# Brushless joint motor for a powered exoskeleton

**Who needs it**
- A builder of walking exoskeletons for public rehabilitation clinics, which buy by multi-year tender.
- It drives a hip or knee. It comes without a housing; the builder's guard covers it.
- Volume: 1,500 a year.

**Output**
- 5.68 N·m rated at about 380 rpm, 16.89 N·m peak at stall, 520 rpm top speed.
- 24 V battery, 295 W input at the rated point.
- Torque comes in bursts with each step, through sessions of walking.
- With the power off, the wearer must be able to move the joint.
- Lost motion at the output: 15 arcmin at most.

**Size and mass**
- At most 75 mm across and 34 mm long, leads aside.
- At most 320 g.

**Loads and surroundings**
- 900 N radially at the output's face, and 225 N along the axis.
- -20 to 65 °C.

**What it fits**
- Fixed limb: a plate with a 37 mm H7 centring bore and eight holes on a 40.5 mm circle, for screws up to M2.5.
- Moving limb: six M3 screws on a 24 mm circle. Extra locating holes can be added.
- Guard, on the side away from the limbs: it stands still, and its hub has a 15 mm bore, 4 mm deep. A sensor in it reads the motor's angle magnetically on the axis.
- The separate driver takes three phase leads and a winding temperature signal.

**Upkeep**
- Clinics hold the builder to repairs for the whole contract. Bearings, pins and screws must be of standard sizes that several suppliers keep.

## Design

## What the torque asks of a 75 mm motor

The joint needs 16.89 N·m at stall, within 34 mm of length. I take an outer rotor, because it puts the air gap near the rim. The stator is 61.2 mm across and its core 9.8 mm long, so the gap face is π × 61.2 × 9.8 = 1,880 mm².

| Layout | At the brief's limits | Result |
|---|---|---|
| Direct drive | Stator of 68.7 × 27.9 mm: 16.89 / (0.0344 × 0.00602) = 82 kPa of shear in the gap | Over twice the chosen layout's shear |
| Reducer and motor end to end | 20.4 mm for gears and bearings + 15.9 mm of winding = 36.3 mm | Too long, even without a rotor end plate |
| Two stages inside the stator | A second planet room adds 8 mm: 38.5 mm | Too long, and harder to drive backwards |
| One 8:1 stage inside the stator | 2.11 / (0.0306 × 0.00188) = 37 kPa of shear; 30.5 mm long | Chosen |

The motor then gives 2.11 N·m at stall and turns at 4,160 rpm. One planetary stage isn't self-locking, and I add no brake, so the wearer can move the joint.

## Gears that fit a 40 mm bore

Sun, planets and ring have 12, 36 and 84 teeth: 1 + 84 / 12 = 8. At module 0.4 the ring's roots lie on 34.4 mm, which leaves 2.8 mm of steel inside the stator. At module 0.5 they would lie on 43 mm, outside the bore.

Twelve teeth would be undercut, so the sun has a profile shift of +0.3; (17 - 12) / 17 = 0.29 is needed. Planets and ring take -0.3, which keeps both centre distances at 9.6 mm.

At stall each mesh carries 2.11 / 3 / 0.0024 = 293 N and each planet pin 586 N, against 1,300 N for its needle cage. The sun's flanks see about 190 × 2.49 × √(293 / (6 × 4.8) × 4/3) = 1,740 MPa. Case-hardened steel takes that for rare peaks, not as a steady load. The bursts come with each step and the planets may share unevenly, so the flanks' life must be worked out before release.

The teeth are thinned for play. At the output this gives (0.016 + 0.032) / 2 / 9.6 rad = 8.6 arcmin, and the needles' 0.01 mm adds 3.6.

## Carrying 900 N on thin bearings

The fixed limb's bore suits a 6706 bearing, 30 × 37 × 4 mm. The first one stands 1 mm out of the mounting face and is itself the pilot.

With one bearing at each end of the gears, the front one would carry well over 900 N, against a static rating of about 950 N. I put two in front. Their middle lies 5.8 mm from the output face and the rear bearing's 18.4 mm, so the pair takes 900 × 18.4 / 12.6 = 1,310 N of its 1,900 N, and the rear one 410 N.

Output flange and rear carrier close on each other through three posts and three M3 screws. A picked shim takes up the end play. The sun runs in two 5 × 10 × 4 mm bearings, one in each carrier half.

## Winding and magnets

Top speed on 24 V needs 520 × 8 / 24 = 173 rpm/V. I estimate 64 turns in series in each phase: four parallel paths of two 32-turn coils. With 24 slots and 28 poles the pattern repeats each half turn, so side pulls on the rotor balance.

Rated current is 295 / 24 = 12.3 A at the battery. The leads carry more: at 173 rpm/V the rated torque takes 5.68 / 8 × 173 / 9.55 = 12.9 A, before losses in gears and iron. Over four 0.5 mm wires that is at least 16.4 A/mm², a short-duty figure. About 0.1 Ω between leads gives at least 12.9² × 0.1 = 16.6 W of copper loss when cold, with two phases on at a time.

The steel yoke is only 1.1 mm thick. At some 0.8 T in the gap it would have to carry 3 × 0.8 / 1.1 = 2.2 T, so it saturates and some field leaks out. That keeps the rotor light and slim, but the speed constant must be measured, and a weak field would call for a thicker yoke.

## Bolting to the limbs

The winding starts at 22.5 mm radius, so the mounting face stops at 22 mm. Between its edge and the bearing seat it is 3.5 mm wide. M2.5 threads would leave walls of 0.5 mm; M2 leaves 0.75 mm. Eight M2 screws at 1.5 kN hold 8 × 1.5 × 0.12 × 20.25 = 29 N·m by friction. That is 725 MPa in the screw, too much for class 8.8, so I specify class 12.9.

On the output, the three planet pins stand 1.2 mm proud and locate the moving limb, which needs three 4 mm holes.

## Pieces, materials and processes

| Piece | Material | Process at this volume | What it asks of the shape |
|---|---|---|---|
| Ring gear body | 42CrMo4 | Turned, broached, hardened, ground | A clear way through for the broach |
| 28 laminations | M270-35A, 0.35 mm | Stamped, 42,000 a year | One flat outline |
| 24 coils | Enamelled copper | Wound on the tooth, impregnated | Even layers |
| Flange, rear carrier | 7075-T6 | Turned, then milled and drilled | Both bearing seats cut in one holding |
| Sun, planets | 16MnCr5 | Turned, hobbed, case-hardened, ground | Run-out for the hob |
| Spider | 7075-T6 | Turned, milled, broached | Windows open to the cutter |
| Yoke | S355 | Turned from tube | A plain ring |
| Bearings, pins, cages, washers, shims, screws, magnets | Steel, neodymium | Bought | Catalogue sizes for bearings, pins and screws |

## Leads and sensing

Phase and star wires run round the inner edge of the winding on the output side; short links at its outer edge join the coils in pairs. The three sleeved leads are bedded in epoxy between coils, cross the rotor's open edge and twist into one rope. A thermistor sits between two coils and its wires follow the rope.

A 6 mm disc magnet in the rotor's spigot faces the guard's sensor, and a 6700 bearing on that spigot fits the guard's hub. The rear carrier also holds a 32-pole ring magnet, which nothing here reads.

## Assembly and service

1. Press the front bearings into the body and bond the finished stator on it.
2. Slide in the flange with its pins, then the sun, washers, cages and planets.
3. Press in the rear bearing, pick the shims, slide on the rear carrier and tighten the screws from the output side.
4. Press the rotor on the sun, backing the sun through the flange. Add the guard bearing and disc magnet.

To reach the planets, the rotor must come off its press fit and retaining compound. With its screws out, the rear carrier then slides off by hand, and the rear main bearing must be drawn from its press seat, because the planets don't pass through it. The pull goes through its balls, so fit a new one.

## Check against the brief

| Target | Verdict |
|---|---|
| 75 × 34 mm | Met: 67.5 × 30.5 mm, over the pin tips |
| 320 g | Open: specified at 260.5 g, but the pieces add up to nearer 290 g, an estimate close to the limit. To be weighed, and the specification corrected |
| 5.68 N·m rated, 295 W | To be tested, once the winding's heat is worked out. Long spells need the limbs to draw off heat and the driver to watch the thermistor |
| 16.89 N·m peak | To be tested: the flanks' life is open. The current, about 50 A, is an estimate; it heats the winding with 50² × 0.1 = 250 W, so a time limit must be set |
| 520 rpm | Falls short with any drag: 520 rpm is the ideal no-load speed, which hangs on the speed constant. Fewer turns or field weakening are needed, then a test |
| Driven by the wearer | Layout allows it; drag to be tested |
| 15 arcmin | To be tested on each unit: 12 to 13 expected. The ring may go oval in hardening, and some units will need other planets |
| 900 N and 225 N | Not shown yet: 657 N on each front bearing if the two share evenly. With 0.05 mm of end play, and the load in the middle of a 5 mm limb, I estimate 860 N on the first, of its 950 N. The shim must hold the play below that, and bearing life must be worked out; to be tested |
| -20 to 65 °C | To be tested: the yoke's press keeps 0.03 mm in the cold, by estimate only just enough for stall (retaining compound should back it, but isn't in the model yet), and the bearing journals' 0.015 mm of play is just used up at 65 °C. A carrier that runs hotter takes up some of the bearings' own C3 clearance. Windings to be tested |
| Limbs, guard, driver | Met for both hole circles, the 37 mm pilot, the 15 × 4 mm guard seat and the driver's wires. Open: the mounting face lies 2.8 mm behind the output face, so the moving limb needs a raised boss to pass the fixed limb's screw heads, which the builder must confirm |
| Standard wearing parts | Met for bearings (6706, MR105, 6700, K4x7x7), pins (4 m6 × 22) and screws (M3 × 12) |
| 1,500 a year | Processes chosen, production times to be worked out: the laminations need a die, the ring's teeth and the spider's spline a broach each |

The weak spots are the 0.75 mm walls beside the M2 threads, the 0.44 mm walls between the carrier screws' heads and the flange's journal, the sun's flanks at stall, the current density and the pressed rotor. Stresses in both walls must be calculated before release. The open winding relies on the guard against dust and splashes.

design.py (build123d, millimetres) builds the pieces and their assembly, and ends with product, the parts list, where each made piece names the folder of its shop programs. Its other words: bodies: what moves as one, the first standing still; joins: how the copies of a body hold; joints: a tree, each at 0 in the pose drawn; couples: gears, screws, belts and cables; cables: drawn only; order: each copy with the way it comes from, and how far; show: about six seconds of the product at work; stands: false if it is held, hung or bolted down; mounted: what a wall, door or bench holds; planet: wheels on a carrier; part_of: the larger machine; in_place: wound, tied or threaded where it sits; carries: the load of its use; yearly: how many are made in a year; spec: the ratings, loads, sizes and flows of such a product; drives: what moves each axis; tools: tool points with their payload; tolerances: datums, sizes and fits that matter, by piece.

FILE: design.py
"""Caseless exoskeleton joint actuator: a 24-slot, 28-pole outer-rotor motor round an 8:1 planetary reducer."""

import math

from build123d import *


# Every piece has its axis along z, and +z points from the output flange to the rotor.
ROTOR_D, LENGTH = 67.5, 30.5
AXIS_HEIGHT = 34
# One ring of each bearing is pressed and the other slides, so that no fit is made through the balls
GRIP, SUN_GRIP, PIN_GRIP = 0.01, 0.006, 0.02  # interference of bearing seats, of the sun's front journal (m5) and of the pins
MAIN_SLIP = 0.015  # play of the aluminium journals (g6); at 80 C, 11 um of the main bearings' 13 to 28 um of clearance are used
SUN_SLIP, SEAT_SLIP = 0.006, 0.008  # play of the sun's rear journal (g5) and of its front bearing in the flange (H7)
SPLINE_GRIP = 0.02  # interference on the spline's flanks and tips
BOND, MAGNET_PLAY = 0.04, 0.1  # play of bonded seats, and of those for bought magnets
EDGE, LEAD_IN = 0.2, 0.3  # chamfers

# Bearings: bore, outside, width, inner ring's shoulder, outer ring's shoulder
MAIN_BORE, MAIN_D, MAIN_W, MAIN_INNER, MAIN_OUTER = MAIN_BEARING = (30, 37, 4, 32.3, 35.4)  # 6706-2RS
FRONT_BEARINGS = 2  # side by side under the flange, and one more on the rear carrier
JOURNAL_D, SUN_BEARING_D, SUN_BEARING_W, *_ = SUN_BEARING = (5, 10, 4, 6.4, 8.9)  # MR105ZZ
SPIGOT_D, _, SPIGOT_L, *_ = GUARD_BEARING = (10, 15, 4, 11.2, 13.8)  # 6700ZZ; its outer ring goes into the builder's guard
RACE_EDGE, SEAL_SUNK, SEAL_GAP = 0.15, 0.15, 0.1
SHIM_T, SHIM_WALL = 0.2, 1  # the shims of carrier and sun go in last, picked from 0.1 to 0.7 in steps of 0.02 to take up the end play
LIP_ROOT_R = 0.2  # the turned corner under the rear carrier's lip, which the shim's bore clears

# Gears, 1 + 84 / 12 = 8:1, with 9 arcmin of backlash at the output, 13 with the needles' play
MODULE, PRESSURE_ANGLE, SHIFT = 0.4, 20, 0.3
SUN_TEETH, PLANET_TEETH, RING_TEETH, PLANETS = 12, 36, 84, 3
THINNING, RING_THINNING = 0.008, 0.024  # of each tooth; the ring's leave room for its quench and for the warm carrier's growth
FACE_W, FRONT_GAP, REAR_GAP = 6, 0.2, 0.4  # 990 MPa on the sun's flanks at rated torque, 1,710 at stall; the gaps are to the main bearings
RATIO = 1 + RING_TEETH / SUN_TEETH
PIN_R = MODULE * (SUN_TEETH + PLANET_TEETH) / 2
SUN_TIP_D, SUN_ROOT_D = MODULE * (SUN_TEETH + 2 * SHIFT + 2), MODULE * (SUN_TEETH + 2 * SHIFT - 2.5)
PLANET_TIP_D, PLANET_ROOT_D = MODULE * (PLANET_TEETH - 2 * SHIFT + 2), MODULE * (PLANET_TEETH - 2 * SHIFT - 2.5)
RING_TIP_D, RING_ROOT_D = 32.7, MODULE * (RING_TEETH - 2 * SHIFT + 2.5)  # the tips are short, to clear the planets' root fillets
SPLINE_MINOR_D = 4.4  # the sun's teeth, ground down to the journal, are its spline
CENTRE_D, CENTRE_DEPTH = 1.5, 1.3  # 60 degree centres in the sun's ends
FILL_L, FILL_BEAD, FILL_BORE = 3.5, 0.1, 3  # resin shuts the tooth spaces under the front bearing

# Planet and its bearing
PIN_D, PIN_L, PIN_PROUD = 4.01, 22, 1.2  # ISO 8734 dowel, 4 m6; its end locates the limb
PIN_SLIP = 0.02  # the pins stay in the flange, and the rear carrier slides off them
NEEDLE_D, CAGE_L, NEEDLES, NEEDLE_PLAY = 1.5, 6.8, 9, 0.01  # K4x7x7
RACE_D = PIN_D + 2 * NEEDLE_D + NEEDLE_PLAY
WASHER_D, WASHER_T = 8, 0.5  # DIN 988
PLANET_W, PLANET_BOSS_D, PLANET_PLAY = 6.9, 9, 0.1
CARRIER_GAP = PLANET_W + PLANET_PLAY + 2 * WASHER_T

# Ring gear body; its mounting face is on the output side
# The face stands 1.2 or more proud of all wiring. The builder's screws, ISO 4762 class 12.9 at 0.55 N m, hold the torque by friction, and the pilot takes the side load.
MOUNT_D, MOUNT_T, MOUNT_PCD, MOUNT_HOLES = 44, 5, 40.5, 8
MOUNT_THREAD, MOUNT_DRILL, MOUNT_THREAD_L, MOUNT_DRILL_L, MOUNT_CSK_D = 2, 1.6, 3.5, 4.3, 2.6  # M2, which leaves a wall to the bearings' seat
PILOT_L = 1  # the first main bearing stands out of the face and centres the fixed limb in a bore of 37 H7
SHOULDER_D, SHOULDER_L = 41.5, 6.7  # the stator's stop
FRONT_SEAT_L = FRONT_BEARINGS * MAIN_W - PILOT_L
TEETH_FROM = FRONT_SEAT_L + FRONT_GAP
BODY_L = TEETH_FROM + FACE_W + REAR_GAP + MAIN_W

# Output flange
FLANGE_D, FLANGE_T = 32.5, 1.8
RECESS_D, RECESS_DEPTH, SIGHT_D, SIGHT_L = 12.5, 0.6, 8.6, 1.8
OUTPUT_PCD, OUTPUT_HOLES = 24, 6
M3, M3_DRILL, M3_CLEAR, M3_CSK_D, OUTPUT_THREAD_L, OUTPUT_DRILL_L = 3, 2.5, 3.2, 3.2, 5, 5.8
SCREW_L, HEAD_D, HEAD_H, KEY_AF, COUNTERBORE_D, COUNTERBORE_L = 12, 5.5, 3, 2.5, 5.8, 3.1  # ISO 4762 M3, with a plain or a knurled head
SCREW_PCD = 23.3  # a little inside the output holes, so that the counterbores leave a wall under the journal
SCREW_ANGLE = 180 / PLANETS  # from a pin

# Rear carrier
LIP_D, LIP_T, LIP_EDGE = 31, 0.5, 0.3
POST_D, POST_BORE, PLANET_ROOM = 29.6, 16, 15.8
POST_THREAD_L, POST_DRILL_L = 7, 7.8
PIN_DRILL, HUB_ROOM_D = 3.8, 8.8
RING_MAGNET_D, RING_MAGNET_BORE, RING_MAGNET_T = 24, 14, 1.5  # covers the pins' holes

# Stator
SLOTS, STATOR_D, STATOR_BORE, BACK_IRON_D = 24, 61.2, 40, 44
TOOTH_W, SHOE_W, SHOE_R, SHEET_CORNER = 2.3, 5.8, 29.9, 0.2
NOTCH_D, NOTCH_ANGLE = 2, -30  # clocks the sheets on the stacking fixture
SHEET_T, SHEETS = 0.35, 28
STACK = SHEET_T * SHEETS
COAT_T, BARE_D = 0.25, 42.4

# Winding: four parallel paths of two coils give 64 turns a phase, about 173 rpm/V and 0.1 ohm between leads
WIRE_D, WIRE_PITCH = 0.5, 0.55
LAYER_TURNS = (12, 10, 10)  # outward, inward and outward again
LAYER_SETBACKS = (0, 2.5, 2.5)  # in turns from the tooth's root, where the slot is narrow
COIL_START_R, TAIL_L, WIRE_BEND = 22.75, 0.6, 1.7  # winding and crossovers keep 0.5 off the mounting ring
LANE_R, LANE_STEP, JUMPER_R = 22.8, 15, 29.9  # the crossovers' innermost lane, the degrees between the places where they are laid in it, and the link of two coils
TOOTH_SEQUENCE = "UuvVWwuUVvwW" * 2  # small letters are connected the other way round
STAR_D, STAR_L, STAR_R, STAR_ANGLE, STAR_TWIST, STAR_STRANDS = 2, 12, 24.9, 237, 240, 9  # star joint, on the output side
SLEEVE_D, SLEEVE_L, SLEEVE_FLAT = 2.5, 15, 0.1  # its clear sleeve, flattened on the winding
LEAD_D, LEAD_ROOT_R, LEAD_RIM_R = 1.8, 24.5, 31  # four coil ends, twisted, in a clear sleeve
LEAD_ANGLES = {"U": (277, 312.5), "V": (322, 322), "W": (337, 332)}  # at the root and at the rim
ROPE_R, ROPE_LAY, ROPE_CLEAR = 1.1, 36, 1.3  # it keeps this far behind the mounting face
ROPE_PATH = [(29.5, -23.5), (38, -27.6), (47, -29.3), (55, -29.8), (60, -28.5)]
BEAD_D, BEAD_L, BEAD_R, BEAD_ANGLE, SENSOR_WIRE_D = 1.2, 2.4, 22.9, 321.5, 0.4
BLOB_D, BLOB_T, BLOB_OUT, BLOB_ASIDE = 4.6, 2.4, 1.7, -0.8  # the thermistor's adhesive, from the bead
TACK_D, TACK_T, TACK_R, TACK_WRAP = 4.6, 3.2, 27.3, 0.5  # each lead is bedded past its middle in the same adhesive, between two coils
TACK_ANGLES = {letter: BEAD_ANGLE + slot * 360 / SLOTS for slot, letter in enumerate("UVW", -1)}

# Rotor
POLES, AIR_GAP = 28, 0.4
MAGNET_W, MAGNET_T, MAGNET_L, MAGNET_EDGE = 6, 1.5, 10, 0.3
YOKE_BORE, YOKE_L, YOKE_GRIP = 65.3, 13, 0.09  # the aluminium skirt still grips in the cold
SPOKES, SPOKE_W, WINDOW_INNER_D, WINDOW_OUTER_D, WINDOW_INNER_R, WINDOW_OUTER_R = 8, 4, 18.6, 62, 1.7, 2.5
FLAT_D, STEP_W, STEP_H, TAPER, RIM_EDGE = 33.4, 0.6, 0.15, 2.5, 0.4  # beyond the flat the spokes step down, and then taper by this angle
COLLAR_D, COLLAR_T = 11, 0.3  # under the guard bearing's inner ring
SPOKE_T, SKIRT_BORE, SKIRT_L, HUB_D, HUB_EDGE = 2, 62.4, 3.7, 8, 0.8
POCKET_W, POCKET_DEPTH = MAGNET_W + MAGNET_PLAY, 1  # notches in the skirt that space the magnets
DISC_D, DISC_T, DISC_EDGE, DISC_AIR = 6, 2.5, 0.3, 0.3  # encoder magnet, the chamfer of its pocket and its gap to the sun
PRY_D, PRY_PCD, PRY_ANGLE = 2, 6.2, 25  # two notches beside it

# Stations along the axis, from the flange's face
Z_BODY = FLANGE_T + PILOT_L
Z_MESH = Z_BODY + TEETH_FROM + FACE_W / 2
Z_BODY_END = Z_BODY + BODY_L
Z_CARRIER = Z_MESH + CARRIER_GAP / 2
Z_STATOR = Z_BODY + SHOULDER_L
Z_COILS = Z_STATOR + STACK / 2
Z_TOP = LENGTH - PIN_PROUD
Z_HUB = Z_CARRIER + SUN_BEARING_W
Z_SKIRT = Z_COILS + MAGNET_L / 2 - POCKET_DEPTH
Z_SUN = SIGHT_L + EDGE
FLANGE_L = Z_CARRIER - CARRIER_GAP
PLATE_T = Z_BODY_END + SHIM_T - Z_CARRIER
SUN_L = Z_TOP - DISC_T - DISC_AIR - Z_SUN
SUN_TEETH_FROM, SUN_TEETH_TO = SIGHT_L + SUN_BEARING_W - Z_SUN, Z_CARRIER - SHIM_T - Z_SUN
SPIDER_L = Z_TOP - Z_SKIRT  # the spider's own heights count from the end of its skirt
SPIDER_FLAT = SPIDER_L - SPIGOT_L - COLLAR_T
SPIDER_RIM = SPIDER_FLAT - STEP_H - ((ROTOR_D - FLAT_D) / 2 - STEP_W) * math.tan(math.radians(TAPER))
SPIDER_FLOOR, SPIDER_HUB = SPIDER_FLAT - SPOKE_T, Z_HUB - Z_SKIRT

STATOR_ANGLE, BODY_ANGLE, CARRIER_ANGLE = -1, 6.5, 18
TOOTH_ANGLES = [STATOR_ANGLE + k * 360 / SLOTS for k in range(SLOTS)]
PLANET_ANGLE = -(CARRIER_ANGLE - BODY_ANGLE) * RING_TEETH / PLANET_TEETH
ROTOR_ANGLE = BODY_ANGLE + (CARRIER_ANGLE - BODY_ANGLE) * RATIO - 3.5 * 360 / SUN_TEETH

# Half sections of the turned pieces, as (radius, z)
BODY_OUTSIDE = [
    (MOUNT_D / 2 - EDGE, 0), (MOUNT_D / 2, EDGE), (MOUNT_D / 2, MOUNT_T), (SHOULDER_D / 2, MOUNT_T), (SHOULDER_D / 2, SHOULDER_L),
    ((STATOR_BORE - BOND) / 2, SHOULDER_L), ((STATOR_BORE - BOND) / 2, BODY_L - LEAD_IN), ((STATOR_BORE - BOND) / 2 - LEAD_IN, BODY_L)]
FRONT_SEAT, REAR_SEAT = (  # 6706 seats, each from its own end; the shoulder touches the outer ring only
    [((MAIN_D - GRIP) / 2 + EDGE, 0), ((MAIN_D - GRIP) / 2, LEAD_IN), ((MAIN_D - GRIP) / 2, depth), (MAIN_OUTER / 2, depth),
     (MAIN_OUTER / 2, depth + gap), (RING_TIP_D / 2, depth + gap)] for depth, gap in ((FRONT_SEAT_L, FRONT_GAP), (MAIN_W, REAR_GAP)))
BODY_INSIDE = FRONT_SEAT + [(r, BODY_L - z) for r, z in reversed(REAR_SEAT)]
FLANGE_OUTSIDE = [  # 6706 journal
    (FLANGE_D / 2 - EDGE, 0), (FLANGE_D / 2, EDGE), (FLANGE_D / 2, FLANGE_T), ((MAIN_BORE - MAIN_SLIP) / 2, FLANGE_T),
    ((MAIN_BORE - MAIN_SLIP) / 2, FLANGE_L - LEAD_IN), ((MAIN_BORE - MAIN_SLIP) / 2 - LEAD_IN, FLANGE_L)]
FLANGE_INSIDE = [  # MR105 seat behind a lip
    (RECESS_D / 2, 0), (RECESS_D / 2 - RECESS_DEPTH, RECESS_DEPTH), (SIGHT_D / 2, RECESS_DEPTH), (SIGHT_D / 2, SIGHT_L),
    ((SUN_BEARING_D + SEAT_SLIP) / 2, SIGHT_L), ((SUN_BEARING_D + SEAT_SLIP) / 2, FLANGE_L - LEAD_IN), ((SUN_BEARING_D + SEAT_SLIP) / 2 + LEAD_IN, FLANGE_L)]
BOSS_D, BOSS_TOP = RING_MAGNET_BORE - MAGNET_PLAY, PLATE_T + LIP_T + RING_MAGNET_T
CARRIER_OUTSIDE = [  # posts, 6706 journal, lip and the ring magnet's seat
    (POST_D / 2 - EDGE, -CARRIER_GAP), (POST_D / 2, EDGE - CARRIER_GAP), (POST_D / 2, 0), ((MAIN_BORE - MAIN_SLIP) / 2, LEAD_IN),
    ((MAIN_BORE - MAIN_SLIP) / 2, PLATE_T), (LIP_D / 2, PLATE_T), (LIP_D / 2, PLATE_T + LIP_T - LIP_EDGE), (LIP_D / 2 - LIP_EDGE, PLATE_T + LIP_T),
    (BOSS_D / 2, PLATE_T + LIP_T), (BOSS_D / 2, BOSS_TOP - LEAD_IN), (BOSS_D / 2 - LEAD_IN, BOSS_TOP)]
CARRIER_INSIDE = [  # MR105 seat behind a lip
    (POST_BORE / 2, -CARRIER_GAP), (POST_BORE / 2, 0), ((SUN_BEARING_D - GRIP) / 2 + LEAD_IN, 0), ((SUN_BEARING_D - GRIP) / 2, LEAD_IN),
    ((SUN_BEARING_D - GRIP) / 2, SUN_BEARING_W), (HUB_ROOM_D / 2, SUN_BEARING_W), (HUB_ROOM_D / 2, BOSS_TOP - LEAD_IN), (HUB_ROOM_D / 2 + LEAD_IN, BOSS_TOP)]
SUN_OUTSIDE = [  # two MR105 journals
    (JOURNAL_D / 2 - LEAD_IN, 0), ((JOURNAL_D + SUN_GRIP) / 2, LEAD_IN), ((JOURNAL_D + SUN_GRIP) / 2, SUN_TEETH_FROM), (SUN_TIP_D / 2, SUN_TEETH_FROM),
    (SUN_TIP_D / 2, SUN_TEETH_TO), ((JOURNAL_D - SUN_SLIP) / 2, SUN_TEETH_TO), ((JOURNAL_D - SUN_SLIP) / 2, SUN_L - LEAD_IN), (JOURNAL_D / 2 - LEAD_IN, SUN_L)]
PLANET_SIDE = [(PLANET_BOSS_D / 2, PLANET_W / 2), (PLANET_BOSS_D / 2, FACE_W / 2), (PLANET_TIP_D / 2 - EDGE, FACE_W / 2), (PLANET_TIP_D / 2, FACE_W / 2 - EDGE)]
PLANET_OUTSIDE = [(r, -z) for r, z in PLANET_SIDE] + PLANET_SIDE[::-1]
PLANET_MOUTH = [(RACE_D / 2 + EDGE, PLANET_W / 2), (RACE_D / 2, PLANET_W / 2 - EDGE)]  # the bore is the needles' raceway
PLANET_INSIDE = [(r, -z) for r, z in PLANET_MOUTH] + PLANET_MOUTH[::-1]
YOKE_OUTSIDE = [(ROTOR_D / 2 - EDGE, 0), (ROTOR_D / 2, EDGE), (ROTOR_D / 2, YOKE_L)]
YOKE_INSIDE = [(YOKE_BORE / 2, 0), (YOKE_BORE / 2, YOKE_L - LEAD_IN), (YOKE_BORE / 2 + EDGE, YOKE_L)]
SPIDER_OUTSIDE = [  # skirt, rim, spokes and the 6700 journal
    ((YOKE_BORE + YOKE_GRIP) / 2 - EDGE, 0), ((YOKE_BORE + YOKE_GRIP) / 2, LEAD_IN), ((YOKE_BORE + YOKE_GRIP) / 2, SKIRT_L), (ROTOR_D / 2, SKIRT_L),
    (ROTOR_D / 2, SPIDER_RIM - RIM_EDGE), (ROTOR_D / 2 - RIM_EDGE, SPIDER_RIM), (FLAT_D / 2 + STEP_W, SPIDER_FLAT - STEP_H), (FLAT_D / 2, SPIDER_FLAT),
    (COLLAR_D / 2, SPIDER_FLAT), (COLLAR_D / 2, SPIDER_L - SPIGOT_L),
    ((SPIGOT_D + GRIP) / 2, SPIDER_L - SPIGOT_L), ((SPIGOT_D + GRIP) / 2, SPIDER_L - EDGE), (SPIGOT_D / 2 - EDGE, SPIDER_L)]
SPIDER_UNDERSIDE = [  # the hub's nose clamps the sun bearing's inner ring
    (SKIRT_BORE / 2, 0), (SKIRT_BORE / 2, SPIDER_FLOOR), (HUB_D / 2, SPIDER_FLOOR), (HUB_D / 2, SPIDER_HUB + HUB_EDGE), (HUB_D / 2 - HUB_EDGE, SPIDER_HUB),
    (SPLINE_MINOR_D / 2 + LEAD_IN, SPIDER_HUB), (SPLINE_MINOR_D / 2, SPIDER_HUB + LEAD_IN)]
SPIDER_POCKET = [
    (SPLINE_MINOR_D / 2, SPIDER_L - DISC_T), ((DISC_D + MAGNET_PLAY) / 2, SPIDER_L - DISC_T), ((DISC_D + MAGNET_PLAY) / 2, SPIDER_L - DISC_EDGE),
    ((DISC_D + MAGNET_PLAY) / 2 + DISC_EDGE, SPIDER_L)]


def polar(r, angle, z=0):
    return Vector(r, 0, z).rotate(Axis.Z, angle)


def half_section(outside, inside):
    with BuildSketch(Plane.XZ) as section:
        Polygon(*outside, *reversed(inside), align=None)
    return section.sketch


def flank(teeth, shift, root_d, tip_d, thinning):
    """Radius and angle, from root to tip, of the involute flank of a tooth that points along +x."""
    alpha, pitch_r = math.radians(PRESSURE_ANGLE), MODULE * teeth / 2
    base_r = pitch_r * math.cos(alpha)
    at_base = (MODULE * (math.pi / 2 + 2 * shift * math.tan(alpha)) - thinning) / (2 * pitch_r) + math.tan(alpha) - alpha
    first, last = (math.sqrt(max((d / 2 / base_r) ** 2 - 1, 0)) for d in (root_d, tip_d))
    rolls = [first + (last - first) * k / 4 for k in range(5)]
    return [(base_r * math.hypot(1, roll), math.degrees(at_base - roll + math.atan(roll))) for roll in rolls]


def all_round(tooth, count):
    """The outline that one tooth's line gives when it is repeated about the axis."""
    return Face(Wire([edge.rotate(Axis.Z, k * 360 / count) for k in range(count) for edge in tooth.edges()]))


def gear_outline(teeth, shift, root_d, tip_d, thinning):
    points, pitch = flank(teeth, shift, root_d, tip_d, thinning), 360 / teeth
    (foot_r, foot), (tip_r, tip) = points[0], points[-1]
    with BuildLine(mode=Mode.PRIVATE) as tooth:
        for side in (-1, 1):
            Spline(*(polar(r, side * angle) for r, angle in points))
            if foot_r > root_d / 2 + 0.01:
                Line(polar(root_d / 2, side * foot), polar(foot_r, side * foot))
        ThreePointArc(*(polar(tip_r, side * tip) for side in (-1, 0, 1)))
        ThreePointArc(*(polar(root_d / 2, angle) for angle in (foot, pitch / 2, pitch - foot)))
    return all_round(tooth, teeth)


def tapped_hole(d, drill_d, thread_l, drill_l, csk_d):
    """What a blind tapped hole takes away, from z = 0 upward."""
    point = drill_d / 2 / math.tan(math.radians(59))
    with BuildPart(mode=Mode.PRIVATE) as hole:
        wall = [(csk_d / 2, 0), (d / 2, (csk_d - d) / 2), (d / 2, thread_l), (drill_d / 2, thread_l), (drill_d / 2, drill_l)]
        revolve(half_section(wall, [(0, 0), (0, drill_l + point)]), Axis.Z)
    return hole.part


RING_SPACES = (RING_TEETH, -SHIFT, RING_TIP_D, RING_ROOT_D, -RING_THINNING)
SPLINE_SPACES = (SUN_TEETH, SHIFT, SPLINE_MINOR_D, JOURNAL_D - SUN_SLIP - SPLINE_GRIP, THINNING + SPLINE_GRIP)


def make_ring_gear_body():
    hole = tapped_hole(MOUNT_THREAD, MOUNT_DRILL, MOUNT_THREAD_L, MOUNT_DRILL_L, MOUNT_CSK_D)
    with BuildPart() as body:
        revolve(half_section(BODY_OUTSIDE, BODY_INSIDE), Axis.Z)
        extrude(gear_outline(*RING_SPACES), BODY_L, dir=(0, 0, 1), mode=Mode.SUBTRACT)
        with PolarLocations(MOUNT_PCD / 2, MOUNT_HOLES):  # the fixed limb bolts on here, 8 x M2
            add(hole, mode=Mode.SUBTRACT)
    return body.part


def make_output_flange():
    hole = tapped_hole(M3, M3_DRILL, OUTPUT_THREAD_L, OUTPUT_DRILL_L, M3_CSK_D)
    with BuildPart() as flange:
        revolve(half_section(FLANGE_OUTSIDE, FLANGE_INSIDE), Axis.Z)
        with PolarLocations(OUTPUT_PCD / 2, OUTPUT_HOLES, start_angle=180 / OUTPUT_HOLES):  # the moving limb bolts on here, 6 x M3
            add(hole, mode=Mode.SUBTRACT)
        with PolarLocations(SCREW_PCD / 2, PLANETS, start_angle=SCREW_ANGLE), Locations(Rot(180, 0, 0)):
            CounterBoreHole(M3_CLEAR / 2, COUNTERBORE_D / 2, COUNTERBORE_L)
        with Locations((0, 0, FLANGE_L)), PolarLocations(PIN_R, PLANETS):
            CounterSinkHole((PIN_D - PIN_GRIP) / 2, PIN_D / 2 + LEAD_IN, counter_sink_angle=90)
    return flange.part


def make_rear_carrier():
    hole = tapped_hole(M3, M3_DRILL, POST_THREAD_L, POST_DRILL_L, M3_CSK_D)
    with BuildPart() as carrier:
        revolve(half_section(CARRIER_OUTSIDE, CARRIER_INSIDE), Axis.Z)
        with BuildSketch():  # the planets' rooms leave three posts
            with PolarLocations(PIN_R + PLANET_ROOM / 2, PLANETS):
                SlotCenterToCenter(PLANET_ROOM, PLANET_ROOM)
        extrude(amount=-CARRIER_GAP, mode=Mode.SUBTRACT)
        with PolarLocations(PIN_R, PLANETS), Locations(Rot(180, 0, 0)):
            CounterSinkHole((PIN_D + PIN_SLIP) / 2, PIN_D / 2 + EDGE, counter_sink_angle=90)
        with Locations((0, 0, -CARRIER_GAP)), PolarLocations(SCREW_PCD / 2, PLANETS, start_angle=SCREW_ANGLE):
            add(hole, mode=Mode.SUBTRACT)
    return carrier.part


def make_sun_shaft():
    centres = [(CENTRE_D / 2, 0), (0, CENTRE_DEPTH), (0, SUN_L - CENTRE_DEPTH), (CENTRE_D / 2, SUN_L)]
    with BuildPart() as sun:
        revolve(half_section(SUN_OUTSIDE, centres), Axis.Z)
        extrude(gear_outline(SUN_TEETH, SHIFT, SUN_ROOT_D, SUN_TIP_D + BOND, THINNING), SUN_L, dir=(0, 0, 1), mode=Mode.INTERSECT)
    return sun.part


def make_journal_filler():
    sun = make_sun_shaft()
    with BuildPart() as filler:
        with BuildSketch(Plane.XY.offset(-FILL_BEAD)):
            Circle(JOURNAL_D / 2)
            Circle(FILL_BORE / 2, mode=Mode.SUBTRACT)
        extrude(amount=FILL_BEAD + FILL_L)
        add(sun, mode=Mode.SUBTRACT)
    return filler.part


def make_planet():
    with BuildPart() as planet:
        revolve(half_section(PLANET_OUTSIDE, PLANET_INSIDE), Axis.Z)
        extrude(gear_outline(PLANET_TEETH, -SHIFT, PLANET_ROOT_D, PLANET_TIP_D + BOND, THINNING), PLANET_W, both=True, mode=Mode.INTERSECT)
    return planet.part


def tooth_side(coat=0):
    """Corners of one side of a stator tooth along +x, from the slot's middle to the air gap."""
    root_r, half, shoe = BACK_IRON_D / 2 + coat, TOOTH_W / 2 + coat, SHOE_W / 2 + coat
    return [polar(root_r, 180 / SLOTS), Vector(math.sqrt(root_r**2 - half**2), half), Vector(SHOE_R - coat, half), Vector(SHOE_R - coat, shoe),
            Vector(math.sqrt((STATOR_D / 2) ** 2 - shoe**2), shoe)]


def core_outline(coat=0):
    """The stator's back iron and teeth, grown by a coat everywhere but at the air gap."""
    side = tooth_side(coat)
    with BuildLine(mode=Mode.PRIVATE) as tooth:
        FilletPolyline(*side, radius=SHEET_CORNER)
        mirror(about=Plane.XZ)
        ThreePointArc(side[-1], (STATOR_D / 2, 0), (side[-1].X, -side[-1].Y))
    return all_round(tooth, SLOTS)


def make_lamination():
    with BuildPart() as lamination:
        extrude(core_outline(), SHEET_T, dir=(0, 0, 1))
        Hole(STATOR_BORE / 2)
        with Locations(polar(STATOR_BORE / 2, NOTCH_ANGLE)):
            Hole(NOTCH_D / 2)
    return lamination.part


def make_core_insulation():
    with BuildPart() as coat:
        extrude(core_outline(COAT_T), STACK / 2 + COAT_T, both=True)
        extrude(core_outline(), STACK / 2, both=True, mode=Mode.SUBTRACT)
        Hole(BARE_D / 2)
    return coat.part


def layer_offset(layer):
    """From a tooth's middle to the wire's middle line."""
    return TOOTH_W / 2 + COAT_T + (layer + 0.5) * WIRE_PITCH


def coil_layers():
    """Where the turns of each layer lie in the slot beside a tooth along +x, from the root to the shoe."""
    return [[Vector((setback + k) * WIRE_PITCH, layer_offset(layer)) for k in range(turns)]
            for layer, (setback, turns) in enumerate(zip(LAYER_SETBACKS, LAYER_TURNS))]


def make_coil():
    eye = layer_offset(0) - WIRE_D / 2
    with BuildPart() as coil:
        with BuildSketch(Plane.XY.offset(STACK / 2)) as side:
            for turns in coil_layers():
                with Locations(*turns):
                    Circle(WIRE_D / 2)
                Polygon(turns[-1], turns[0], (turns[0].X, eye), (turns[-1].X, eye), align=None)  # enamel and varnish fill the gaps
        extrude(amount=-STACK / 2)
        mirror(about=Plane.XZ)
        revolve(side.sketch, Axis((0, 0, STACK / 2), (1, 0, 0)), 180)
        mirror(about=Plane.XY)
    return coil.part


COIL_TOP = STACK / 2 + layer_offset(len(LAYER_TURNS) - 1) + WIRE_D / 2  # from the middle of the stack
BEAD_Z, Z_HEADS = COIL_TOP - BLOB_T + EDGE, Z_COILS - COIL_TOP
Z_STAR, Z_LEADS, Z_SENSOR = Z_HEADS - SLEEVE_D / 2 + SLEEVE_FLAT, Z_HEADS - WIRE_PITCH - LEAD_D / 2, Z_HEADS + SENSOR_WIRE_D
Z_TACK = Z_LEADS - TACK_WRAP


def coils_near(r, angle, z):
    """The room that the nearest coils take, seen from a piece at this place on the stator."""
    with BuildPart(mode=Mode.PRIVATE) as coils:
        for turn in (tooth - angle for tooth in TOOTH_ANGLES if abs(tooth - angle) < 20):
            with BuildSketch(Plane(polar(COIL_START_R, turn) - (r, 0, z), x_dir=(0, 0, 1), z_dir=polar(1, turn))):
                SlotCenterToCenter(STACK, 2 * COIL_TOP - STACK)
            extrude(amount=SHOE_R - COIL_START_R)
    return coils.part


def make_star_joint():
    with BuildPart() as joint:
        with BuildSketch(Plane.XZ.offset(STAR_L / 2)):
            Circle(STAR_D / 2 - WIRE_D / 2)
            with PolarLocations(STAR_D / 2 - WIRE_D / 2, STAR_STRANDS):
                Circle(WIRE_D / 2)
        add(Solid.extrude_linear_with_rotation(joint.pending_faces.pop(), (0, 0, 0), (0, STAR_L, 0), STAR_TWIST))
    return joint.part


def make_star_sleeve():
    coils = coils_near(STAR_R, STAR_ANGLE, Z_STAR - Z_COILS)
    with BuildPart() as sleeve:
        with BuildSketch(Plane.XZ):
            Circle(SLEEVE_D / 2)
            Circle((STAR_D - BOND) / 2, mode=Mode.SUBTRACT)
        extrude(amount=SLEEVE_L / 2, both=True)
        add(coils, mode=Mode.SUBTRACT)  # it is pressed down on the winding
    return sleeve.part


def make_thermistor():
    with BuildPart() as bead:
        Cylinder(BEAD_D / 2, BEAD_L)
        fillet(bead.edges().filter_by(GeomType.CIRCLE), BEAD_D / 3)
    return bead.part


def make_thermistor_adhesive():
    bead, coils = make_thermistor(), coils_near(BEAD_R, BEAD_ANGLE, BEAD_Z)
    with BuildPart() as blob:
        with Locations((BLOB_OUT, BLOB_ASIDE, BLOB_T / 2)):
            Cylinder(BLOB_D / 2, BLOB_T)
        fillet(blob.edges().filter_by(GeomType.CIRCLE), 0.45 * BLOB_T)
        add([coils, bead], mode=Mode.SUBTRACT)  # it fills the valley between two coils
    return blob.part


def lead_run(letter):
    """The two ends of a lead's straight run over the winding."""
    return [polar(r, angle, Z_LEADS) for r, angle in zip((LEAD_ROOT_R, LEAD_RIM_R), LEAD_ANGLES[letter])]


def lead_tack(letter):
    angle = TACK_ANGLES[letter]
    coils = coils_near(TACK_R, angle, Z_TACK - Z_COILS)
    root, rim = (end.rotate(Axis.Z, -angle) - (TACK_R, 0, Z_TACK) for end in lead_run(letter))
    with BuildPart() as tack:
        Cylinder(TACK_D / 2, TACK_T, align=(Align.CENTER, Align.CENTER, Align.MIN))
        fillet(tack.edges().filter_by(GeomType.CIRCLE), TACK_T / 4)
        add(coils, mode=Mode.SUBTRACT)
        with BuildSketch(Plane(rim, z_dir=rim - root)):
            Circle(LEAD_D / 2)
        extrude(amount=2 * TACK_D, both=True, mode=Mode.SUBTRACT)
        if angle == BEAD_ANGLE:  # the thermistor's wires run through it too
            with BuildSketch(Plane.YZ), Locations((0, Z_SENSOR - Z_TACK)):
                Circle(SENSOR_WIRE_D)
            extrude(amount=TACK_D, both=True, mode=Mode.SUBTRACT)
    return tack.part


def make_lead_tack_u():
    return lead_tack("U")


def make_wire_tack():
    return lead_tack("V")


def make_lead_tack_w():
    return lead_tack("W")


def window_outline():
    """The window between the spoke along +x and the next one."""
    with BuildSketch() as window:
        Circle(WINDOW_OUTER_D / 2)
        Circle(WINDOW_INNER_D / 2, mode=Mode.SUBTRACT)
        for angle, side in ((0, 1), (360 / SPOKES, -1)):
            across = polar(side, angle + 90)
            split(bisect_by=Plane(across * SPOKE_W / 2, z_dir=across))
        fillet(window.vertices().sort_by_distance((0, 0, 0))[:2], WINDOW_INNER_R)
        fillet(window.vertices().sort_by_distance((0, 0, 0))[-2:], WINDOW_OUTER_R)
    return window.sketch


def make_rotor_spider():
    window = window_outline()
    with BuildPart() as spider:
        revolve(half_section(SPIDER_OUTSIDE, SPIDER_UNDERSIDE + SPIDER_POCKET), Axis.Z)
        with BuildSketch():
            with PolarLocations(0, SPOKES):
                add(window)
        extrude(amount=SPIDER_FLAT, mode=Mode.SUBTRACT)
        with BuildSketch():
            with PolarLocations(YOKE_BORE / 2, POLES, start_angle=180 / POLES):
                Rectangle(ROTOR_D - SKIRT_BORE, POCKET_W)
        extrude(amount=POCKET_DEPTH, mode=Mode.SUBTRACT)
        extrude(gear_outline(*SPLINE_SPACES), SPIDER_L, dir=(0, 0, 1), mode=Mode.SUBTRACT)
        with Locations((0, 0, SPIDER_L)), PolarLocations(PRY_PCD / 2, 2, start_angle=PRY_ANGLE):
            Hole(PRY_D / 2, DISC_T)
    return spider.part


def make_rotor_yoke():
    with BuildPart() as yoke:
        revolve(half_section(YOKE_OUTSIDE, YOKE_INSIDE), Axis.Z)
    return yoke.part


def make_rotor_magnet():
    with BuildPart() as magnet:
        with BuildSketch():
            RectangleRounded(MAGNET_T, MAGNET_W, MAGNET_EDGE, align=(Align.MIN, Align.CENTER))
        extrude(amount=MAGNET_L / 2, both=True)
    return magnet.part


def ring(bore, outside, width, edge):
    with BuildPart() as part:
        Cylinder(outside / 2, width, align=(Align.CENTER, Align.CENTER, Align.MIN))
        if bore:
            Hole(bore / 2)
        if edge:
            chamfer(part.edges().filter_by(GeomType.CIRCLE), edge)
    return part.part


def inner_ring(bore, outside, width, inner, outer):
    return ring(bore, inner, width, RACE_EDGE)


def shielded_outer_ring(bore, outside, width, inner, outer):
    side = [(outside / 2, RACE_EDGE), (outside / 2 - RACE_EDGE, 0), (outer / 2, 0), (outer / 2, 2 * SEAL_SUNK), (outer / 2 - SEAL_GAP, 2 * SEAL_SUNK),
            (outer / 2 - 2 * SEAL_GAP, SEAL_SUNK), (inner / 2 + 3 * SEAL_GAP, SEAL_SUNK), (inner / 2 + SEAL_GAP, 3 * SEAL_SUNK)]
    with BuildPart() as part:
        revolve(half_section(side, [(r, width - z) for r, z in side]), Axis.Z)
    return part.part


def make_main_bearing_outer_ring():
    return ring(MAIN_OUTER, MAIN_D, MAIN_W, RACE_EDGE)


def make_main_bearing_seals():
    with BuildPart() as seals:
        with BuildSketch(Plane.XY.offset(SEAL_SUNK)):
            Circle(MAIN_OUTER / 2)
            Circle(MAIN_INNER / 2 + SEAL_GAP / 2, mode=Mode.SUBTRACT)
        extrude(amount=MAIN_W - 2 * SEAL_SUNK)
    return seals.part


def make_main_bearing_inner_ring():
    return inner_ring(*MAIN_BEARING)


def make_sun_bearing_outer_ring():
    return shielded_outer_ring(*SUN_BEARING)


def make_sun_bearing_inner_ring():
    return inner_ring(*SUN_BEARING)


def make_guard_bearing_outer_ring():
    return shielded_outer_ring(*GUARD_BEARING)


def make_guard_bearing_inner_ring():
    return inner_ring(*GUARD_BEARING)


def make_needle_cage():
    middle = (PIN_D + RACE_D) / 4
    with BuildPart() as cage:
        Cylinder(middle + NEEDLE_D / 3, CAGE_L)
        Hole(middle - NEEDLE_D / 3)
        with PolarLocations(middle, NEEDLES):
            Cylinder(NEEDLE_D / 2 - NEEDLE_PLAY, CAGE_L - NEEDLE_D)
    return cage.part


def make_thrust_washer():
    return ring(PIN_D + BOND, WASHER_D, WASHER_T, 0)


def make_carrier_shim():
    return ring(MAIN_BORE + 2 * LIP_ROOT_R, MAIN_BORE + 2 * SHIM_WALL, SHIM_T, 0)


def make_sun_shim():
    return ring(JOURNAL_D + BOND, JOURNAL_D + 2 * SHIM_WALL, SHIM_T, 0)


def make_planet_pin():
    return ring(0, PIN_D, PIN_L, 2 * EDGE)


def make_encoder_magnet():
    return ring(0, DISC_D, DISC_T, EDGE)


def make_encoder_ring():
    return ring(RING_MAGNET_BORE, RING_MAGNET_D, RING_MAGNET_T, RACE_EDGE)


def make_carrier_screw():
    with BuildPart() as screw:
        Cylinder(HEAD_D / 2, HEAD_H, align=(Align.CENTER, Align.CENTER, Align.MIN))
        Cylinder(M3 / 2, SCREW_L, align=(Align.CENTER, Align.CENTER, Align.MAX))
        ends = screw.edges().filter_by(GeomType.CIRCLE).sort_by(Axis.Z)
        chamfer([ends[0], ends[-1]], LEAD_IN)
        with BuildSketch(Plane.XY.offset(HEAD_H)):
            RegularPolygon(KEY_AF / 2, 6, major_radius=False)
        extrude(amount=-0.55 * HEAD_H, mode=Mode.SUBTRACT)
    return screw.part


UPRIGHT = Location((0, 0, AXIS_HEIGHT), (90, 0, 0))  # the axis lies level, with the rotor toward -y
ROTOR_SIDE, OUTPUT_SIDE = [0, -1, 0], [0, 1, 0]
PIN_ANGLES = [CARRIER_ANGLE + k * 360 / PLANETS for k in range(PLANETS)]
POLE_ANGLES = [ROTOR_ANGLE + (k + 0.5) * 360 / POLES for k in range(POLES)]
Z_YOKE = Z_SKIRT + SKIRT_L - YOKE_L
Z_ROPE = Z_BODY + ROPE_CLEAR + ROPE_R + LEAD_D / 2


def at(z, angle=0, r=0):
    return UPRIGHT * Rot(Z=angle) * Pos(r, 0, z)


def spot(z, angle=0, r=0):
    return list(at(z, angle, r).position)

if __name__ == "__main__":
    lamination, coil, magnet, planet = make_lamination(), make_coil(), make_rotor_magnet(), make_planet()
    pin, cage, washer, screw = make_planet_pin(), make_needle_cage(), make_thrust_washer(), make_carrier_screw()
    main_outer, main_seals, main_inner = make_main_bearing_outer_ring(), make_main_bearing_seals(), make_main_bearing_inner_ring()
    sun_outer, sun_inner = make_sun_bearing_outer_ring(), make_sun_bearing_inner_ring()
    main_places = [*(at(FLANGE_T + k * MAIN_W) for k in range(FRONT_BEARINGS)), at(Z_BODY_END - MAIN_W)]
    sun_places = [at(SIGHT_L), at(Z_CARRIER)]
    bead_place = at(Z_COILS + BEAD_Z, BEAD_ANGLE, BEAD_R)
    assembly = Compound(children=[
        at(Z_BODY, BODY_ANGLE) * make_ring_gear_body(),  # Ring gear body-1
        *[at(Z_STATOR + k * SHEET_T, STATOR_ANGLE) * lamination for k in range(SHEETS)],  # Lamination
        at(Z_COILS, STATOR_ANGLE) * make_core_insulation(),  # Core insulation-1
        *[at(Z_COILS, angle, COIL_START_R) * coil for angle in TOOTH_ANGLES],  # Coil
        at(Z_STAR, STAR_ANGLE, STAR_R) * make_star_joint(),  # Star joint-1
        at(Z_STAR, STAR_ANGLE, STAR_R) * make_star_sleeve(),  # Star sleeve-1
        bead_place * make_thermistor(),  # Thermistor-1
        bead_place * make_thermistor_adhesive(),  # Thermistor adhesive-1
        at(Z_TACK, TACK_ANGLES["U"], TACK_R) * make_lead_tack_u(),  # Lead tack U-1
        at(Z_TACK, TACK_ANGLES["V"], TACK_R) * make_wire_tack(),  # Wire tack-1
        at(Z_TACK, TACK_ANGLES["W"], TACK_R) * make_lead_tack_w(),  # Lead tack W-1
        *[place * main_outer for place in main_places],  # Main bearing outer ring
        *[place * main_seals for place in main_places],  # Main bearing seals
        *[place * main_inner for place in main_places],  # Main bearing inner ring
        at(0, CARRIER_ANGLE) * make_output_flange(),  # Output flange-1
        at(Z_BODY_END) * make_carrier_shim(),  # Carrier shim-1
        at(Z_CARRIER, CARRIER_ANGLE) * make_rear_carrier(),  # Rear carrier-1
        at(Z_CARRIER + PLATE_T + LIP_T) * make_encoder_ring(),  # Encoder ring-1
        *[at(COUNTERBORE_L, angle + SCREW_ANGLE, SCREW_PCD / 2) * Rot(X=180) * screw for angle in PIN_ANGLES],  # Carrier screw
        *[at(-PIN_PROUD, angle, PIN_R) * pin for angle in PIN_ANGLES],  # Planet pin
        *[at(z, angle, PIN_R) * washer for z in (FLANGE_L, Z_CARRIER - WASHER_T) for angle in PIN_ANGLES],  # Thrust washer
        *[at(Z_MESH, angle, PIN_R) * cage for angle in PIN_ANGLES],  # Needle cage
        *[at(Z_MESH, angle, PIN_R) * Rot(Z=PLANET_ANGLE) * planet for angle in PIN_ANGLES],  # Planet
        *[place * sun_outer for place in sun_places],  # Sun bearing outer ring
        *[place * sun_inner for place in sun_places],  # Sun bearing inner ring
        at(Z_SUN, ROTOR_ANGLE) * make_sun_shaft(),  # Sun shaft-1
        at(Z_SUN, ROTOR_ANGLE) * make_journal_filler(),  # Journal filler-1
        at(Z_CARRIER - SHIM_T) * make_sun_shim(),  # Sun shim-1
        at(Z_SKIRT, ROTOR_ANGLE) * make_rotor_spider(),  # Rotor spider-1
        at(Z_YOKE) * make_rotor_yoke(),  # Rotor yoke-1
        *[at(Z_COILS, angle, STATOR_D / 2 + AIR_GAP) * magnet for angle in POLE_ANGLES],  # Rotor magnet
        at(Z_TOP - SPIGOT_L) * make_guard_bearing_outer_ring(),  # Guard bearing outer ring-1
        at(Z_TOP - SPIGOT_L) * make_guard_bearing_inner_ring(),  # Guard bearing inner ring-1
        at(Z_TOP - DISC_T) * make_encoder_magnet(),  # Encoder magnet-1
    ])


def copies(name, count, first=1):
    return [f"{name}-{k}" for k in range(first, first + count)]


def cable(d, finish, stations):
    """A fixed cable through points and directions that are given about the axis."""
    turned = Location((0, 0, 0), UPRIGHT.orientation)
    return {"d": d, "finish": finish, "through": [["frame", list((UPRIGHT * Pos(p)).position), list((turned * Pos(way)).position)] for p, way in stations]}


def smooth(points):
    legs = [(b - a).normalized() for a, b in zip(points, points[1:])]
    return list(zip(points, [legs[0], *((a + b).normalized() for a, b in zip(legs, legs[1:])), legs[-1]]))


def angle_of(point):
    return math.degrees(math.atan2(point.Y, point.X))


def arc_between(start, end):
    return (angle_of(end) - angle_of(start) + 180) % 360 - 180


def coil_ends(tooth):
    """A coil's start, at the root of its tooth, and its finish, behind the shoe."""
    first, *_, last = coil_layers()
    ends = first[0], Vector(last[-1].X, -last[-1].Y)
    return [(end + (COIL_START_R, 0, Z_STATOR - TAIL_L)).rotate(Axis.Z, TOOTH_ANGLES[tooth]) for end in ends]


def jumper(tooth):
    """Links the finishes of two neighbouring coils, so that the second is passed the other way round."""
    start, end = coil_ends(tooth)[1], coil_ends(tooth + 1)[1]
    middle = angle_of(start + end)
    top = (polar(JUMPER_R, middle, start.Z - WIRE_BEND), polar(1, middle + 90))
    return cable(WIRE_D, "copper", [(start, Vector(0, 0, -1)), top, (end, Vector(0, 0, 1))])


def crossovers(teeth, level, goals):
    """The starts of these coils rise to a level of their own and run round the inner edge of the winding to the nearest goal, each new one on the inside."""
    starts, z = [coil_ends(tooth)[0] for tooth in teeth], Z_HEADS - (level + 0.5) * WIRE_PITCH
    for start in starts:
        end, way = min(goals, key=lambda goal: abs(arc_between(start, goal[0])))
        arc = arc_between(start, end)
        sense, steps = math.copysign(1, arc), round(abs(arc) / LANE_STEP)
        stations = [(start, Vector(0, 0, -1))]
        for turn in (abs(arc) * (k + 0.5) / steps for k in range(steps)):
            lane, angle = sum(0 < sense * arc_between(start, other) < turn for other in starts), angle_of(start) + sense * turn
            stations.append((polar(LANE_R + lane * WIRE_PITCH, angle, z), polar(sense, angle + 90)))
        yield cable(WIRE_D, "copper", [*stations, (end, way)])


def phase_wires(letter):
    root, rim = lead_run(letter)
    teeth = [tooth for tooth in range(SLOTS) if TOOTH_SEQUENCE[tooth] == letter]
    return crossovers(teeth, 1 + "UVW".index(letter), [(root, (rim - root).normalized())])


def star_wires():
    ends = [(Vector(STAR_R, side * STAR_L / 2, Z_STAR).rotate(Axis.Z, STAR_ANGLE), polar(-side, STAR_ANGLE + 90)) for side in (-1, 1)]
    return crossovers([tooth for tooth in range(SLOTS) if TOOTH_SEQUENCE[tooth].islower()], 0, ends)


def in_rope(r, phase):
    """Points of a wire that is laid round the middle line of the rope of leads."""
    middle = Edge.make_spline([Vector(x, y, Z_ROPE) for x, y in ROPE_PATH])
    for k in range(1, 9):
        turn = math.radians(phase + 360 * middle.length * k / 8 / ROPE_LAY)
        yield middle @ (k / 8) + (middle % (k / 8)).cross(Vector(0, 0, 1)) * r * math.cos(turn) + Vector(0, 0, r * math.sin(turn))


def phase_lead(letter, phase):
    """Lies flat on the winding, crosses the rotor's open edge 3 mm clear of it, and is twisted into the rope beyond."""
    run = lead_run(letter)
    return cable(LEAD_D, "copper", smooth(run) + smooth([run[1], *in_rope(ROPE_R, phase)])[1:])


def sensor_wire(side):
    """Leaves the thermistor, crosses the slot, runs out under lead V and joins the rope."""
    aside, down, out = side * SENSOR_WIRE_D / 2, Vector(0, 0, -1), polar(1, BEAD_ANGLE)
    slot = [(polar(BEAD_R + aside, BEAD_ANGLE, z), down) for z in (Z_COILS + BEAD_Z - BEAD_L / 2, Z_SENSOR + WIRE_BEND)]
    valley = [(polar(r, BEAD_ANGLE, Z_SENSOR + aside), out) for r in (BEAD_R + WIRE_BEND, TACK_R + TACK_D / 2)]
    return cable(SENSOR_WIRE_D, "red plastic", slot + valley + smooth([valley[1][0], *in_rope(ROPE_R + 0.3, 60 + 8 * side)])[1:])


def bought(name, material, finish, grams):
    return {"bought": name, "material": material, "finish": finish, "grams": grams}


def put(names, side, travel=20):
    return {"put": names, "from": side, "travel": travel}


def main_bearing(k):
    return [f"Main bearing {part}-{k}" for part in ("outer ring", "seals", "inner ring")]


def sun_bearing(k):
    return [f"Sun bearing {part}-{k}" for part in ("outer ring", "inner ring")]


MAIN_NAME, SUN_NAME, GUARD_NAME = "ball bearing 6706-2RS C3, 30 x 37 x 4", "ball bearing MR105ZZ MC4, 5 x 10 x 4", "ball bearing 6700ZZ, 10 x 15 x 4"
LAMINATIONS, COILS, MAGNETS = copies("Lamination", SHEETS), copies("Coil", SLOTS), copies("Rotor magnet", POLES)
PINS, SCREWS, CAGES = copies("Planet pin", PLANETS), copies("Carrier screw", PLANETS), copies("Needle cage", PLANETS)
ALONG_STAR = list(at(0, STAR_ANGLE + 90, 1).position - at(0).position)
MAINS = range(1, FRONT_BEARINGS + 2)
TACKS = ["Lead tack U-1", "Wire tack-1", "Lead tack W-1"]
GUARD = ["Guard bearing outer ring-1", "Guard bearing inner ring-1"]

product = {
    "name": "Exoskeleton joint actuator, 8:1",
    "yearly": 1500,
    "part_of": "powered exoskeleton",
    "stands": False,
    "mounted": ["Ring gear body-1"],
    "pieces": {
        "Ring gear body": {"folder": "ring_gear_body", "material": "alloy steel 42CrMo4", "finish": "steel"},
        "Lamination": {"folder": "lamination", "material": "electrical steel M270-35A", "finish": "steel"},
        # The enamelled wire is wound straight on its tooth, and both ends come out on the output side
        "Coil": {"folder": "coil", "material": "copper winding", "finish": "copper"},
        "Output flange": {"folder": "output_flange", "material": "aluminium 7075-T6", "finish": "aluminium"},
        "Rear carrier": {"folder": "rear_carrier", "material": "aluminium 7075-T6", "finish": "aluminium"},
        "Planet": {"folder": "planet", "material": "case-hardening steel 16MnCr5", "finish": "steel"},
        "Sun shaft": {"folder": "sun_shaft", "material": "case-hardening steel 16MnCr5", "finish": "steel"},
        "Rotor spider": {"folder": "rotor_spider", "material": "aluminium 7075-T6", "finish": "aluminium"},
        "Rotor yoke": {"folder": "rotor_yoke", "material": "structural steel S355", "finish": "black paint"},
        "Core insulation": bought("epoxy resin powder for slot insulation, class F, fused on the core", "epoxy resin", "#3c7a32 epoxy", 2.6),
        # Only the solder is bought; the strands in it are the twelve coil ends
        "Star joint": bought("solder SAC305, run into the twisted coil ends", "tin solder", "tin", 0.3),
        "Star sleeve": bought("heat-shrink sleeve 2.4 to 1.2, clear PVDF, 175 C, cut to 15", "PVDF plastic", "clear", 0.05),
        "Thermistor": bought("NTC bead thermistor 10 kohm, B 3950", "glass", "black plastic", 0.01),
        "Thermistor adhesive": bought("heat-conducting epoxy potting resin, black", "epoxy resin", "black epoxy", 0.03),
        **{tack: bought("heat-conducting epoxy potting resin, black", "epoxy resin", "black epoxy", 0.04) for tack in ("Lead tack U", "Wire tack", "Lead tack W")},
        "Journal filler": bought("gap-filling epoxy resin, oil resistant", "epoxy resin", "#8f9440 epoxy", 0.02),
        "Rotor magnet": bought("block magnet 10 x 6 x 1.5, neodymium N45H, nickel plated", "neodymium", "nickel", 0.67),
        "Encoder magnet": bought("disc magnet 6 x 2.5, neodymium, magnetised across", "neodymium", "nickel", 0.52),
        "Encoder ring": bought("ring magnet 24 x 14 x 1.5, bonded neodymium, 32 poles round its rim", "neodymium", "black paint", 2.7),
        # Balls and cages count with the seals, or with a shielded bearing's outer ring
        "Main bearing outer ring": bought(MAIN_NAME, "bearing steel", "ground steel", 2.6),
        "Main bearing seals": bought(MAIN_NAME, "bearing steel balls between NBR seals", "black rubber", 1.7),
        "Main bearing inner ring": bought(MAIN_NAME, "bearing steel", "ground steel", 2.8),
        "Sun bearing outer ring": bought(SUN_NAME, "bearing steel", "ground steel", 0.9),
        "Sun bearing inner ring": bought(SUN_NAME, "bearing steel", "ground steel", 0.35),
        "Guard bearing outer ring": bought(GUARD_NAME, "bearing steel", "ground steel", 1.3),
        "Guard bearing inner ring": bought(GUARD_NAME, "bearing steel", "ground steel", 0.6),
        "Needle cage": bought("needle bearing cage K4x7x7, 1.3 kN", "bearing steel", "bright steel", 0.5),
        "Thrust washer": bought("shim ring 4 x 8 x 0.5, steel, DIN 988", "steel strip, cold rolled", "steel", 0.15),
        "Carrier shim": bought("precision shim ring 30.4 x 32 x 0.2, steel", "steel strip, cold rolled", "steel", 0.15),
        "Sun shim": bought("precision shim ring 5 x 7 x 0.2, steel", "steel strip, cold rolled", "steel", 0.03),
        "Planet pin": bought("hardened dowel pin 4 m6 x 22, steel, ISO 8734", "hardened steel, 60 HRC", "ground steel", 2.17),
        "Carrier screw": {"bought": "ISO4762 M3x12", "finish": "nickel"},
    },
    # The guard bearing's outer ring stands still once it is in the builder's guard, and the needle cages lag their planets
    "bodies": {
        "frame": ["Ring gear body-1"],
        "carrier": ["Output flange-1", "Rear carrier-1", "Encoder ring-1", "Carrier shim-1", *PINS, *SCREWS, *copies("Thrust washer", 2 * PLANETS),
                    *copies("Main bearing inner ring", len(MAINS)), *copies("Sun bearing outer ring", 2)],
        "rotor": ["Rotor spider-1", "Rotor yoke-1", "Sun shaft-1", "Sun shim-1", "Journal filler-1", "Encoder magnet-1", *MAGNETS, *GUARD,
                  *copies("Sun bearing inner ring", 2)],
        **{f"planet {k}": [f"Planet-{k}", f"Needle cage-{k}"] for k in range(1, PLANETS + 1)},
    },
    "joins": [
        *[[a, b, "glue"] for a, b in zip(LAMINATIONS, LAMINATIONS[1:])],
        *[[sheet, "Ring gear body-1", "glue"] for sheet in LAMINATIONS],
        *[[other, "Core insulation-1", "glue"] for other in (LAMINATIONS[0], LAMINATIONS[-1], *COILS)],  # the coat is fused on, the coils are varnished
        ["Star joint-1", "Star sleeve-1", "crimp"],  # shrunk on
        ["Star sleeve-1", "Coil-17", "glue"],  # varnish
        *[["Thermistor adhesive-1", other, "glue"] for other in ("Thermistor-1", "Coil-22", "Coil-23")],
        *[[tack, coil, "glue"] for k, tack in enumerate(TACKS, 21) for coil in copies("Coil", 2, k)],
        *[[f"Main bearing outer ring-{k}", "Ring gear body-1", "press"] for k in MAINS],
        ["Sun bearing inner ring-1", "Sun shaft-1", "press"],
        ["Journal filler-1", "Sun shaft-1", "glue"],
        ["Sun bearing outer ring-2", "Rear carrier-1", "press"],
        *[[pin, "Output flange-1", "press"] for pin in PINS],
        ["Encoder ring-1", "Rear carrier-1", "glue"],
        ["Rotor spider-1", "Sun shaft-1", "press"],  # with retaining compound, which also shuts the spline's roots
        ["Rotor yoke-1", "Rotor spider-1", "press"],
        *[[magnet, "Rotor yoke-1", "glue"] for magnet in MAGNETS],
        ["Guard bearing inner ring-1", "Rotor spider-1", "press"],
        ["Encoder magnet-1", "Rotor spider-1", "glue"],
    ],
    "tolerances": {  # the two faces of the yoke's press fit
        "Rotor yoke": {"features": [{"at": [YOKE_BORE / 2, 0, YOKE_L / 2], "size": "JS7"}]},
        "Rotor spider": {"features": [{"at": [(YOKE_BORE + YOKE_GRIP) / 2, 0, SKIRT_L / 2], "size": "js7"}]},
    },
    "joints": [
        {"name": "output", "type": "hinge", "on": "frame", "moves": "carrier", "at": spot(Z_MESH), "axis": ROTOR_SIDE},
        {"name": "rotor", "type": "hinge", "on": "carrier", "moves": "rotor", "at": spot(Z_MESH), "axis": ROTOR_SIDE},
        *[{"name": f"planet {k}", "type": "hinge", "on": "carrier", "moves": f"planet {k}", "at": spot(Z_MESH, angle, PIN_R), "axis": ROTOR_SIDE}
          for k, angle in enumerate(PIN_ANGLES, 1)],
    ],
    "couples": [
        *[{"follows": f"planet {k}", "drive": "output", "ratio": -RING_TEETH / PLANET_TEETH, "between": [f"Planet-{k}", "Ring gear body-1"], "planet": True}
          for k in range(1, PLANETS + 1)],
        {"follows": "rotor", "drive": "planet 1", "ratio": -PLANET_TEETH / SUN_TEETH, "between": ["Sun shaft-1", "Planet-1"]},
    ],
    "drives": [{"joint": "output", "by": ["Lamination-1", "Rotor yoke-1"], "rated": 5.68, "peak": 16.89, "speed": 520 * 6, "brake": False}],
    "tools": [{"on": "Output flange-1", "at": spot(0), "payload_kg": 23}],  # the axial rating, which the flange bears in any attitude
    # Supply: 24 V from the exoskeleton's battery through its fuse, emergency cut and three-phase driver, which is sold apart; 12.3 A rated, about 50 A peak in a lead at stall.
    # Motor: driver > sleeved leads U, V and W, which the builder cuts to length and solders > four paths each of two coils > sleeved star joint.
    # Thermistor: two red wires to the driver's temperature input. Encoder: the driver's sensor reads the disc magnet on the rotor. There is no brake.
    # Nothing here reads the ring magnet, and the drive doesn't need it: the output's angle is counted from the rotor after homing.
    # The ring's many poles cancel on the axis, where the driver's sensor lies.
    "cables": [
        *[phase_lead(letter, phase) for letter, phase in zip("UVW", (0, -120, 120))],
        *[wire for letter in "UVW" for wire in phase_wires(letter)],
        *[jumper(tooth) for tooth in range(0, SLOTS, 2)],
        *star_wires(),
        *[sensor_wire(side) for side in (-1, 1)],
    ],
    "order": [
        {"put": ["Ring gear body-1"]},
        *[put(main_bearing(k), OUTPUT_SIDE) for k in reversed(MAINS[:-1])],  # pressed by their outer rings
        {"group": "stator", "steps": [
            {"put": LAMINATIONS[:1]},
            *[put([sheet], ROTOR_SIDE, 5) for sheet in LAMINATIONS[1:]],
            {"put": ["Core insulation-1"], "in_place": "poured"},  # the hot core is dipped in the powder
            *[{"put": [coil], "in_place": "wound"} for coil in COILS],
            {"group": "star", "steps": [{"put": ["Star joint-1"]}, put(["Star sleeve-1"], ALONG_STAR)]},
            put(["@star"], OUTPUT_SIDE, 5),
            put(["Thermistor-1"], ROTOR_SIDE, 5),
            {"put": ["Thermistor adhesive-1", *TACKS], "in_place": "poured"}]},  # then varnish is trickled on winding and crossovers, and baked
        put(["@stator"], ROTOR_SIDE),
        {"group": "flange", "steps": [{"put": ["Output flange-1"]}, put(PINS, ROTOR_SIDE, 25)]},
        put(["@flange"], OUTPUT_SIDE, 25),
        {"group": "sun", "steps": [
            {"put": ["Sun shaft-1"]},
            put(sun_bearing(1), OUTPUT_SIDE),  # pressed by its inner ring
            {"put": ["Journal filler-1"], "in_place": "poured"}]},
        put(["@sun"], ROTOR_SIDE, 30),
        put(copies("Thrust washer", PLANETS), ROTOR_SIDE),
        put(CAGES, ROTOR_SIDE),
        put(copies("Planet", PLANETS), ROTOR_SIDE),  # with gear grease
        put(copies("Thrust washer", PLANETS, PLANETS + 1), ROTOR_SIDE),
        put(main_bearing(MAINS[-1]), ROTOR_SIDE),  # pressed by its outer ring
        put(["Sun shim-1", "Carrier shim-1"], ROTOR_SIDE),  # picked after a trial closing
        {"group": "rear carrier", "steps": [
            {"put": ["Rear carrier-1"]},
            put(sun_bearing(2), OUTPUT_SIDE),  # pressed by its outer ring
            put(["Encoder ring-1"], ROTOR_SIDE)]},
        put(["@rear carrier"], ROTOR_SIDE, 30),  # it slides on and off by hand
        put(SCREWS, OUTPUT_SIDE),  # 1.3 N m, with medium threadlocker
        {"group": "rotor", "steps": [{"put": ["Rotor spider-1"]}, put(["Rotor yoke-1"], OUTPUT_SIDE), put(MAGNETS, OUTPUT_SIDE)]},
        put(["@rotor"], ROTOR_SIDE, 30),  # guided against the magnets' pull; the sun is backed through the flange
        put(GUARD, ROTOR_SIDE),
        put(["Encoder magnet-1"], ROTOR_SIDE),
    ],
    "show": [
        {"move": {"output": 30}, "seconds": 0.8},
        {"move": {"output": -15}, "seconds": 0.8},
        {"move": {"output": 30}, "seconds": 0.8},
        {"move": {"output": 0}, "seconds": 0.6},
        {"move": {"output": 360}, "seconds": 4, "steady": True},
    ],
    # A main bearing's static rating is 950 N. 900 N at the flange's face gives the front pair 900 x 18.4 / 12.6 = 1,310 N of their 1,900, and the rear one 410 N.
    # Ball by ball, with the load in the middle of a 5 mm limb and 225 N along the axis, the first takes 620 N, or 860 N if 0.05 of end play is left.
    "carries": [{"on": ["Output flange-1"], "newtons": 900}, {"on": ["Output flange-1"], "newtons": 225, "way": OUTPUT_SIDE}],
    "spec": {"size": [ROTOR_D, LENGTH, ROTOR_D], "grams": 260.5, "volts": 24, "watts": 295, "celsius": [-20, 65],
             "loads": [{"joint": "output", "newton_metres": 16.89}]},
}
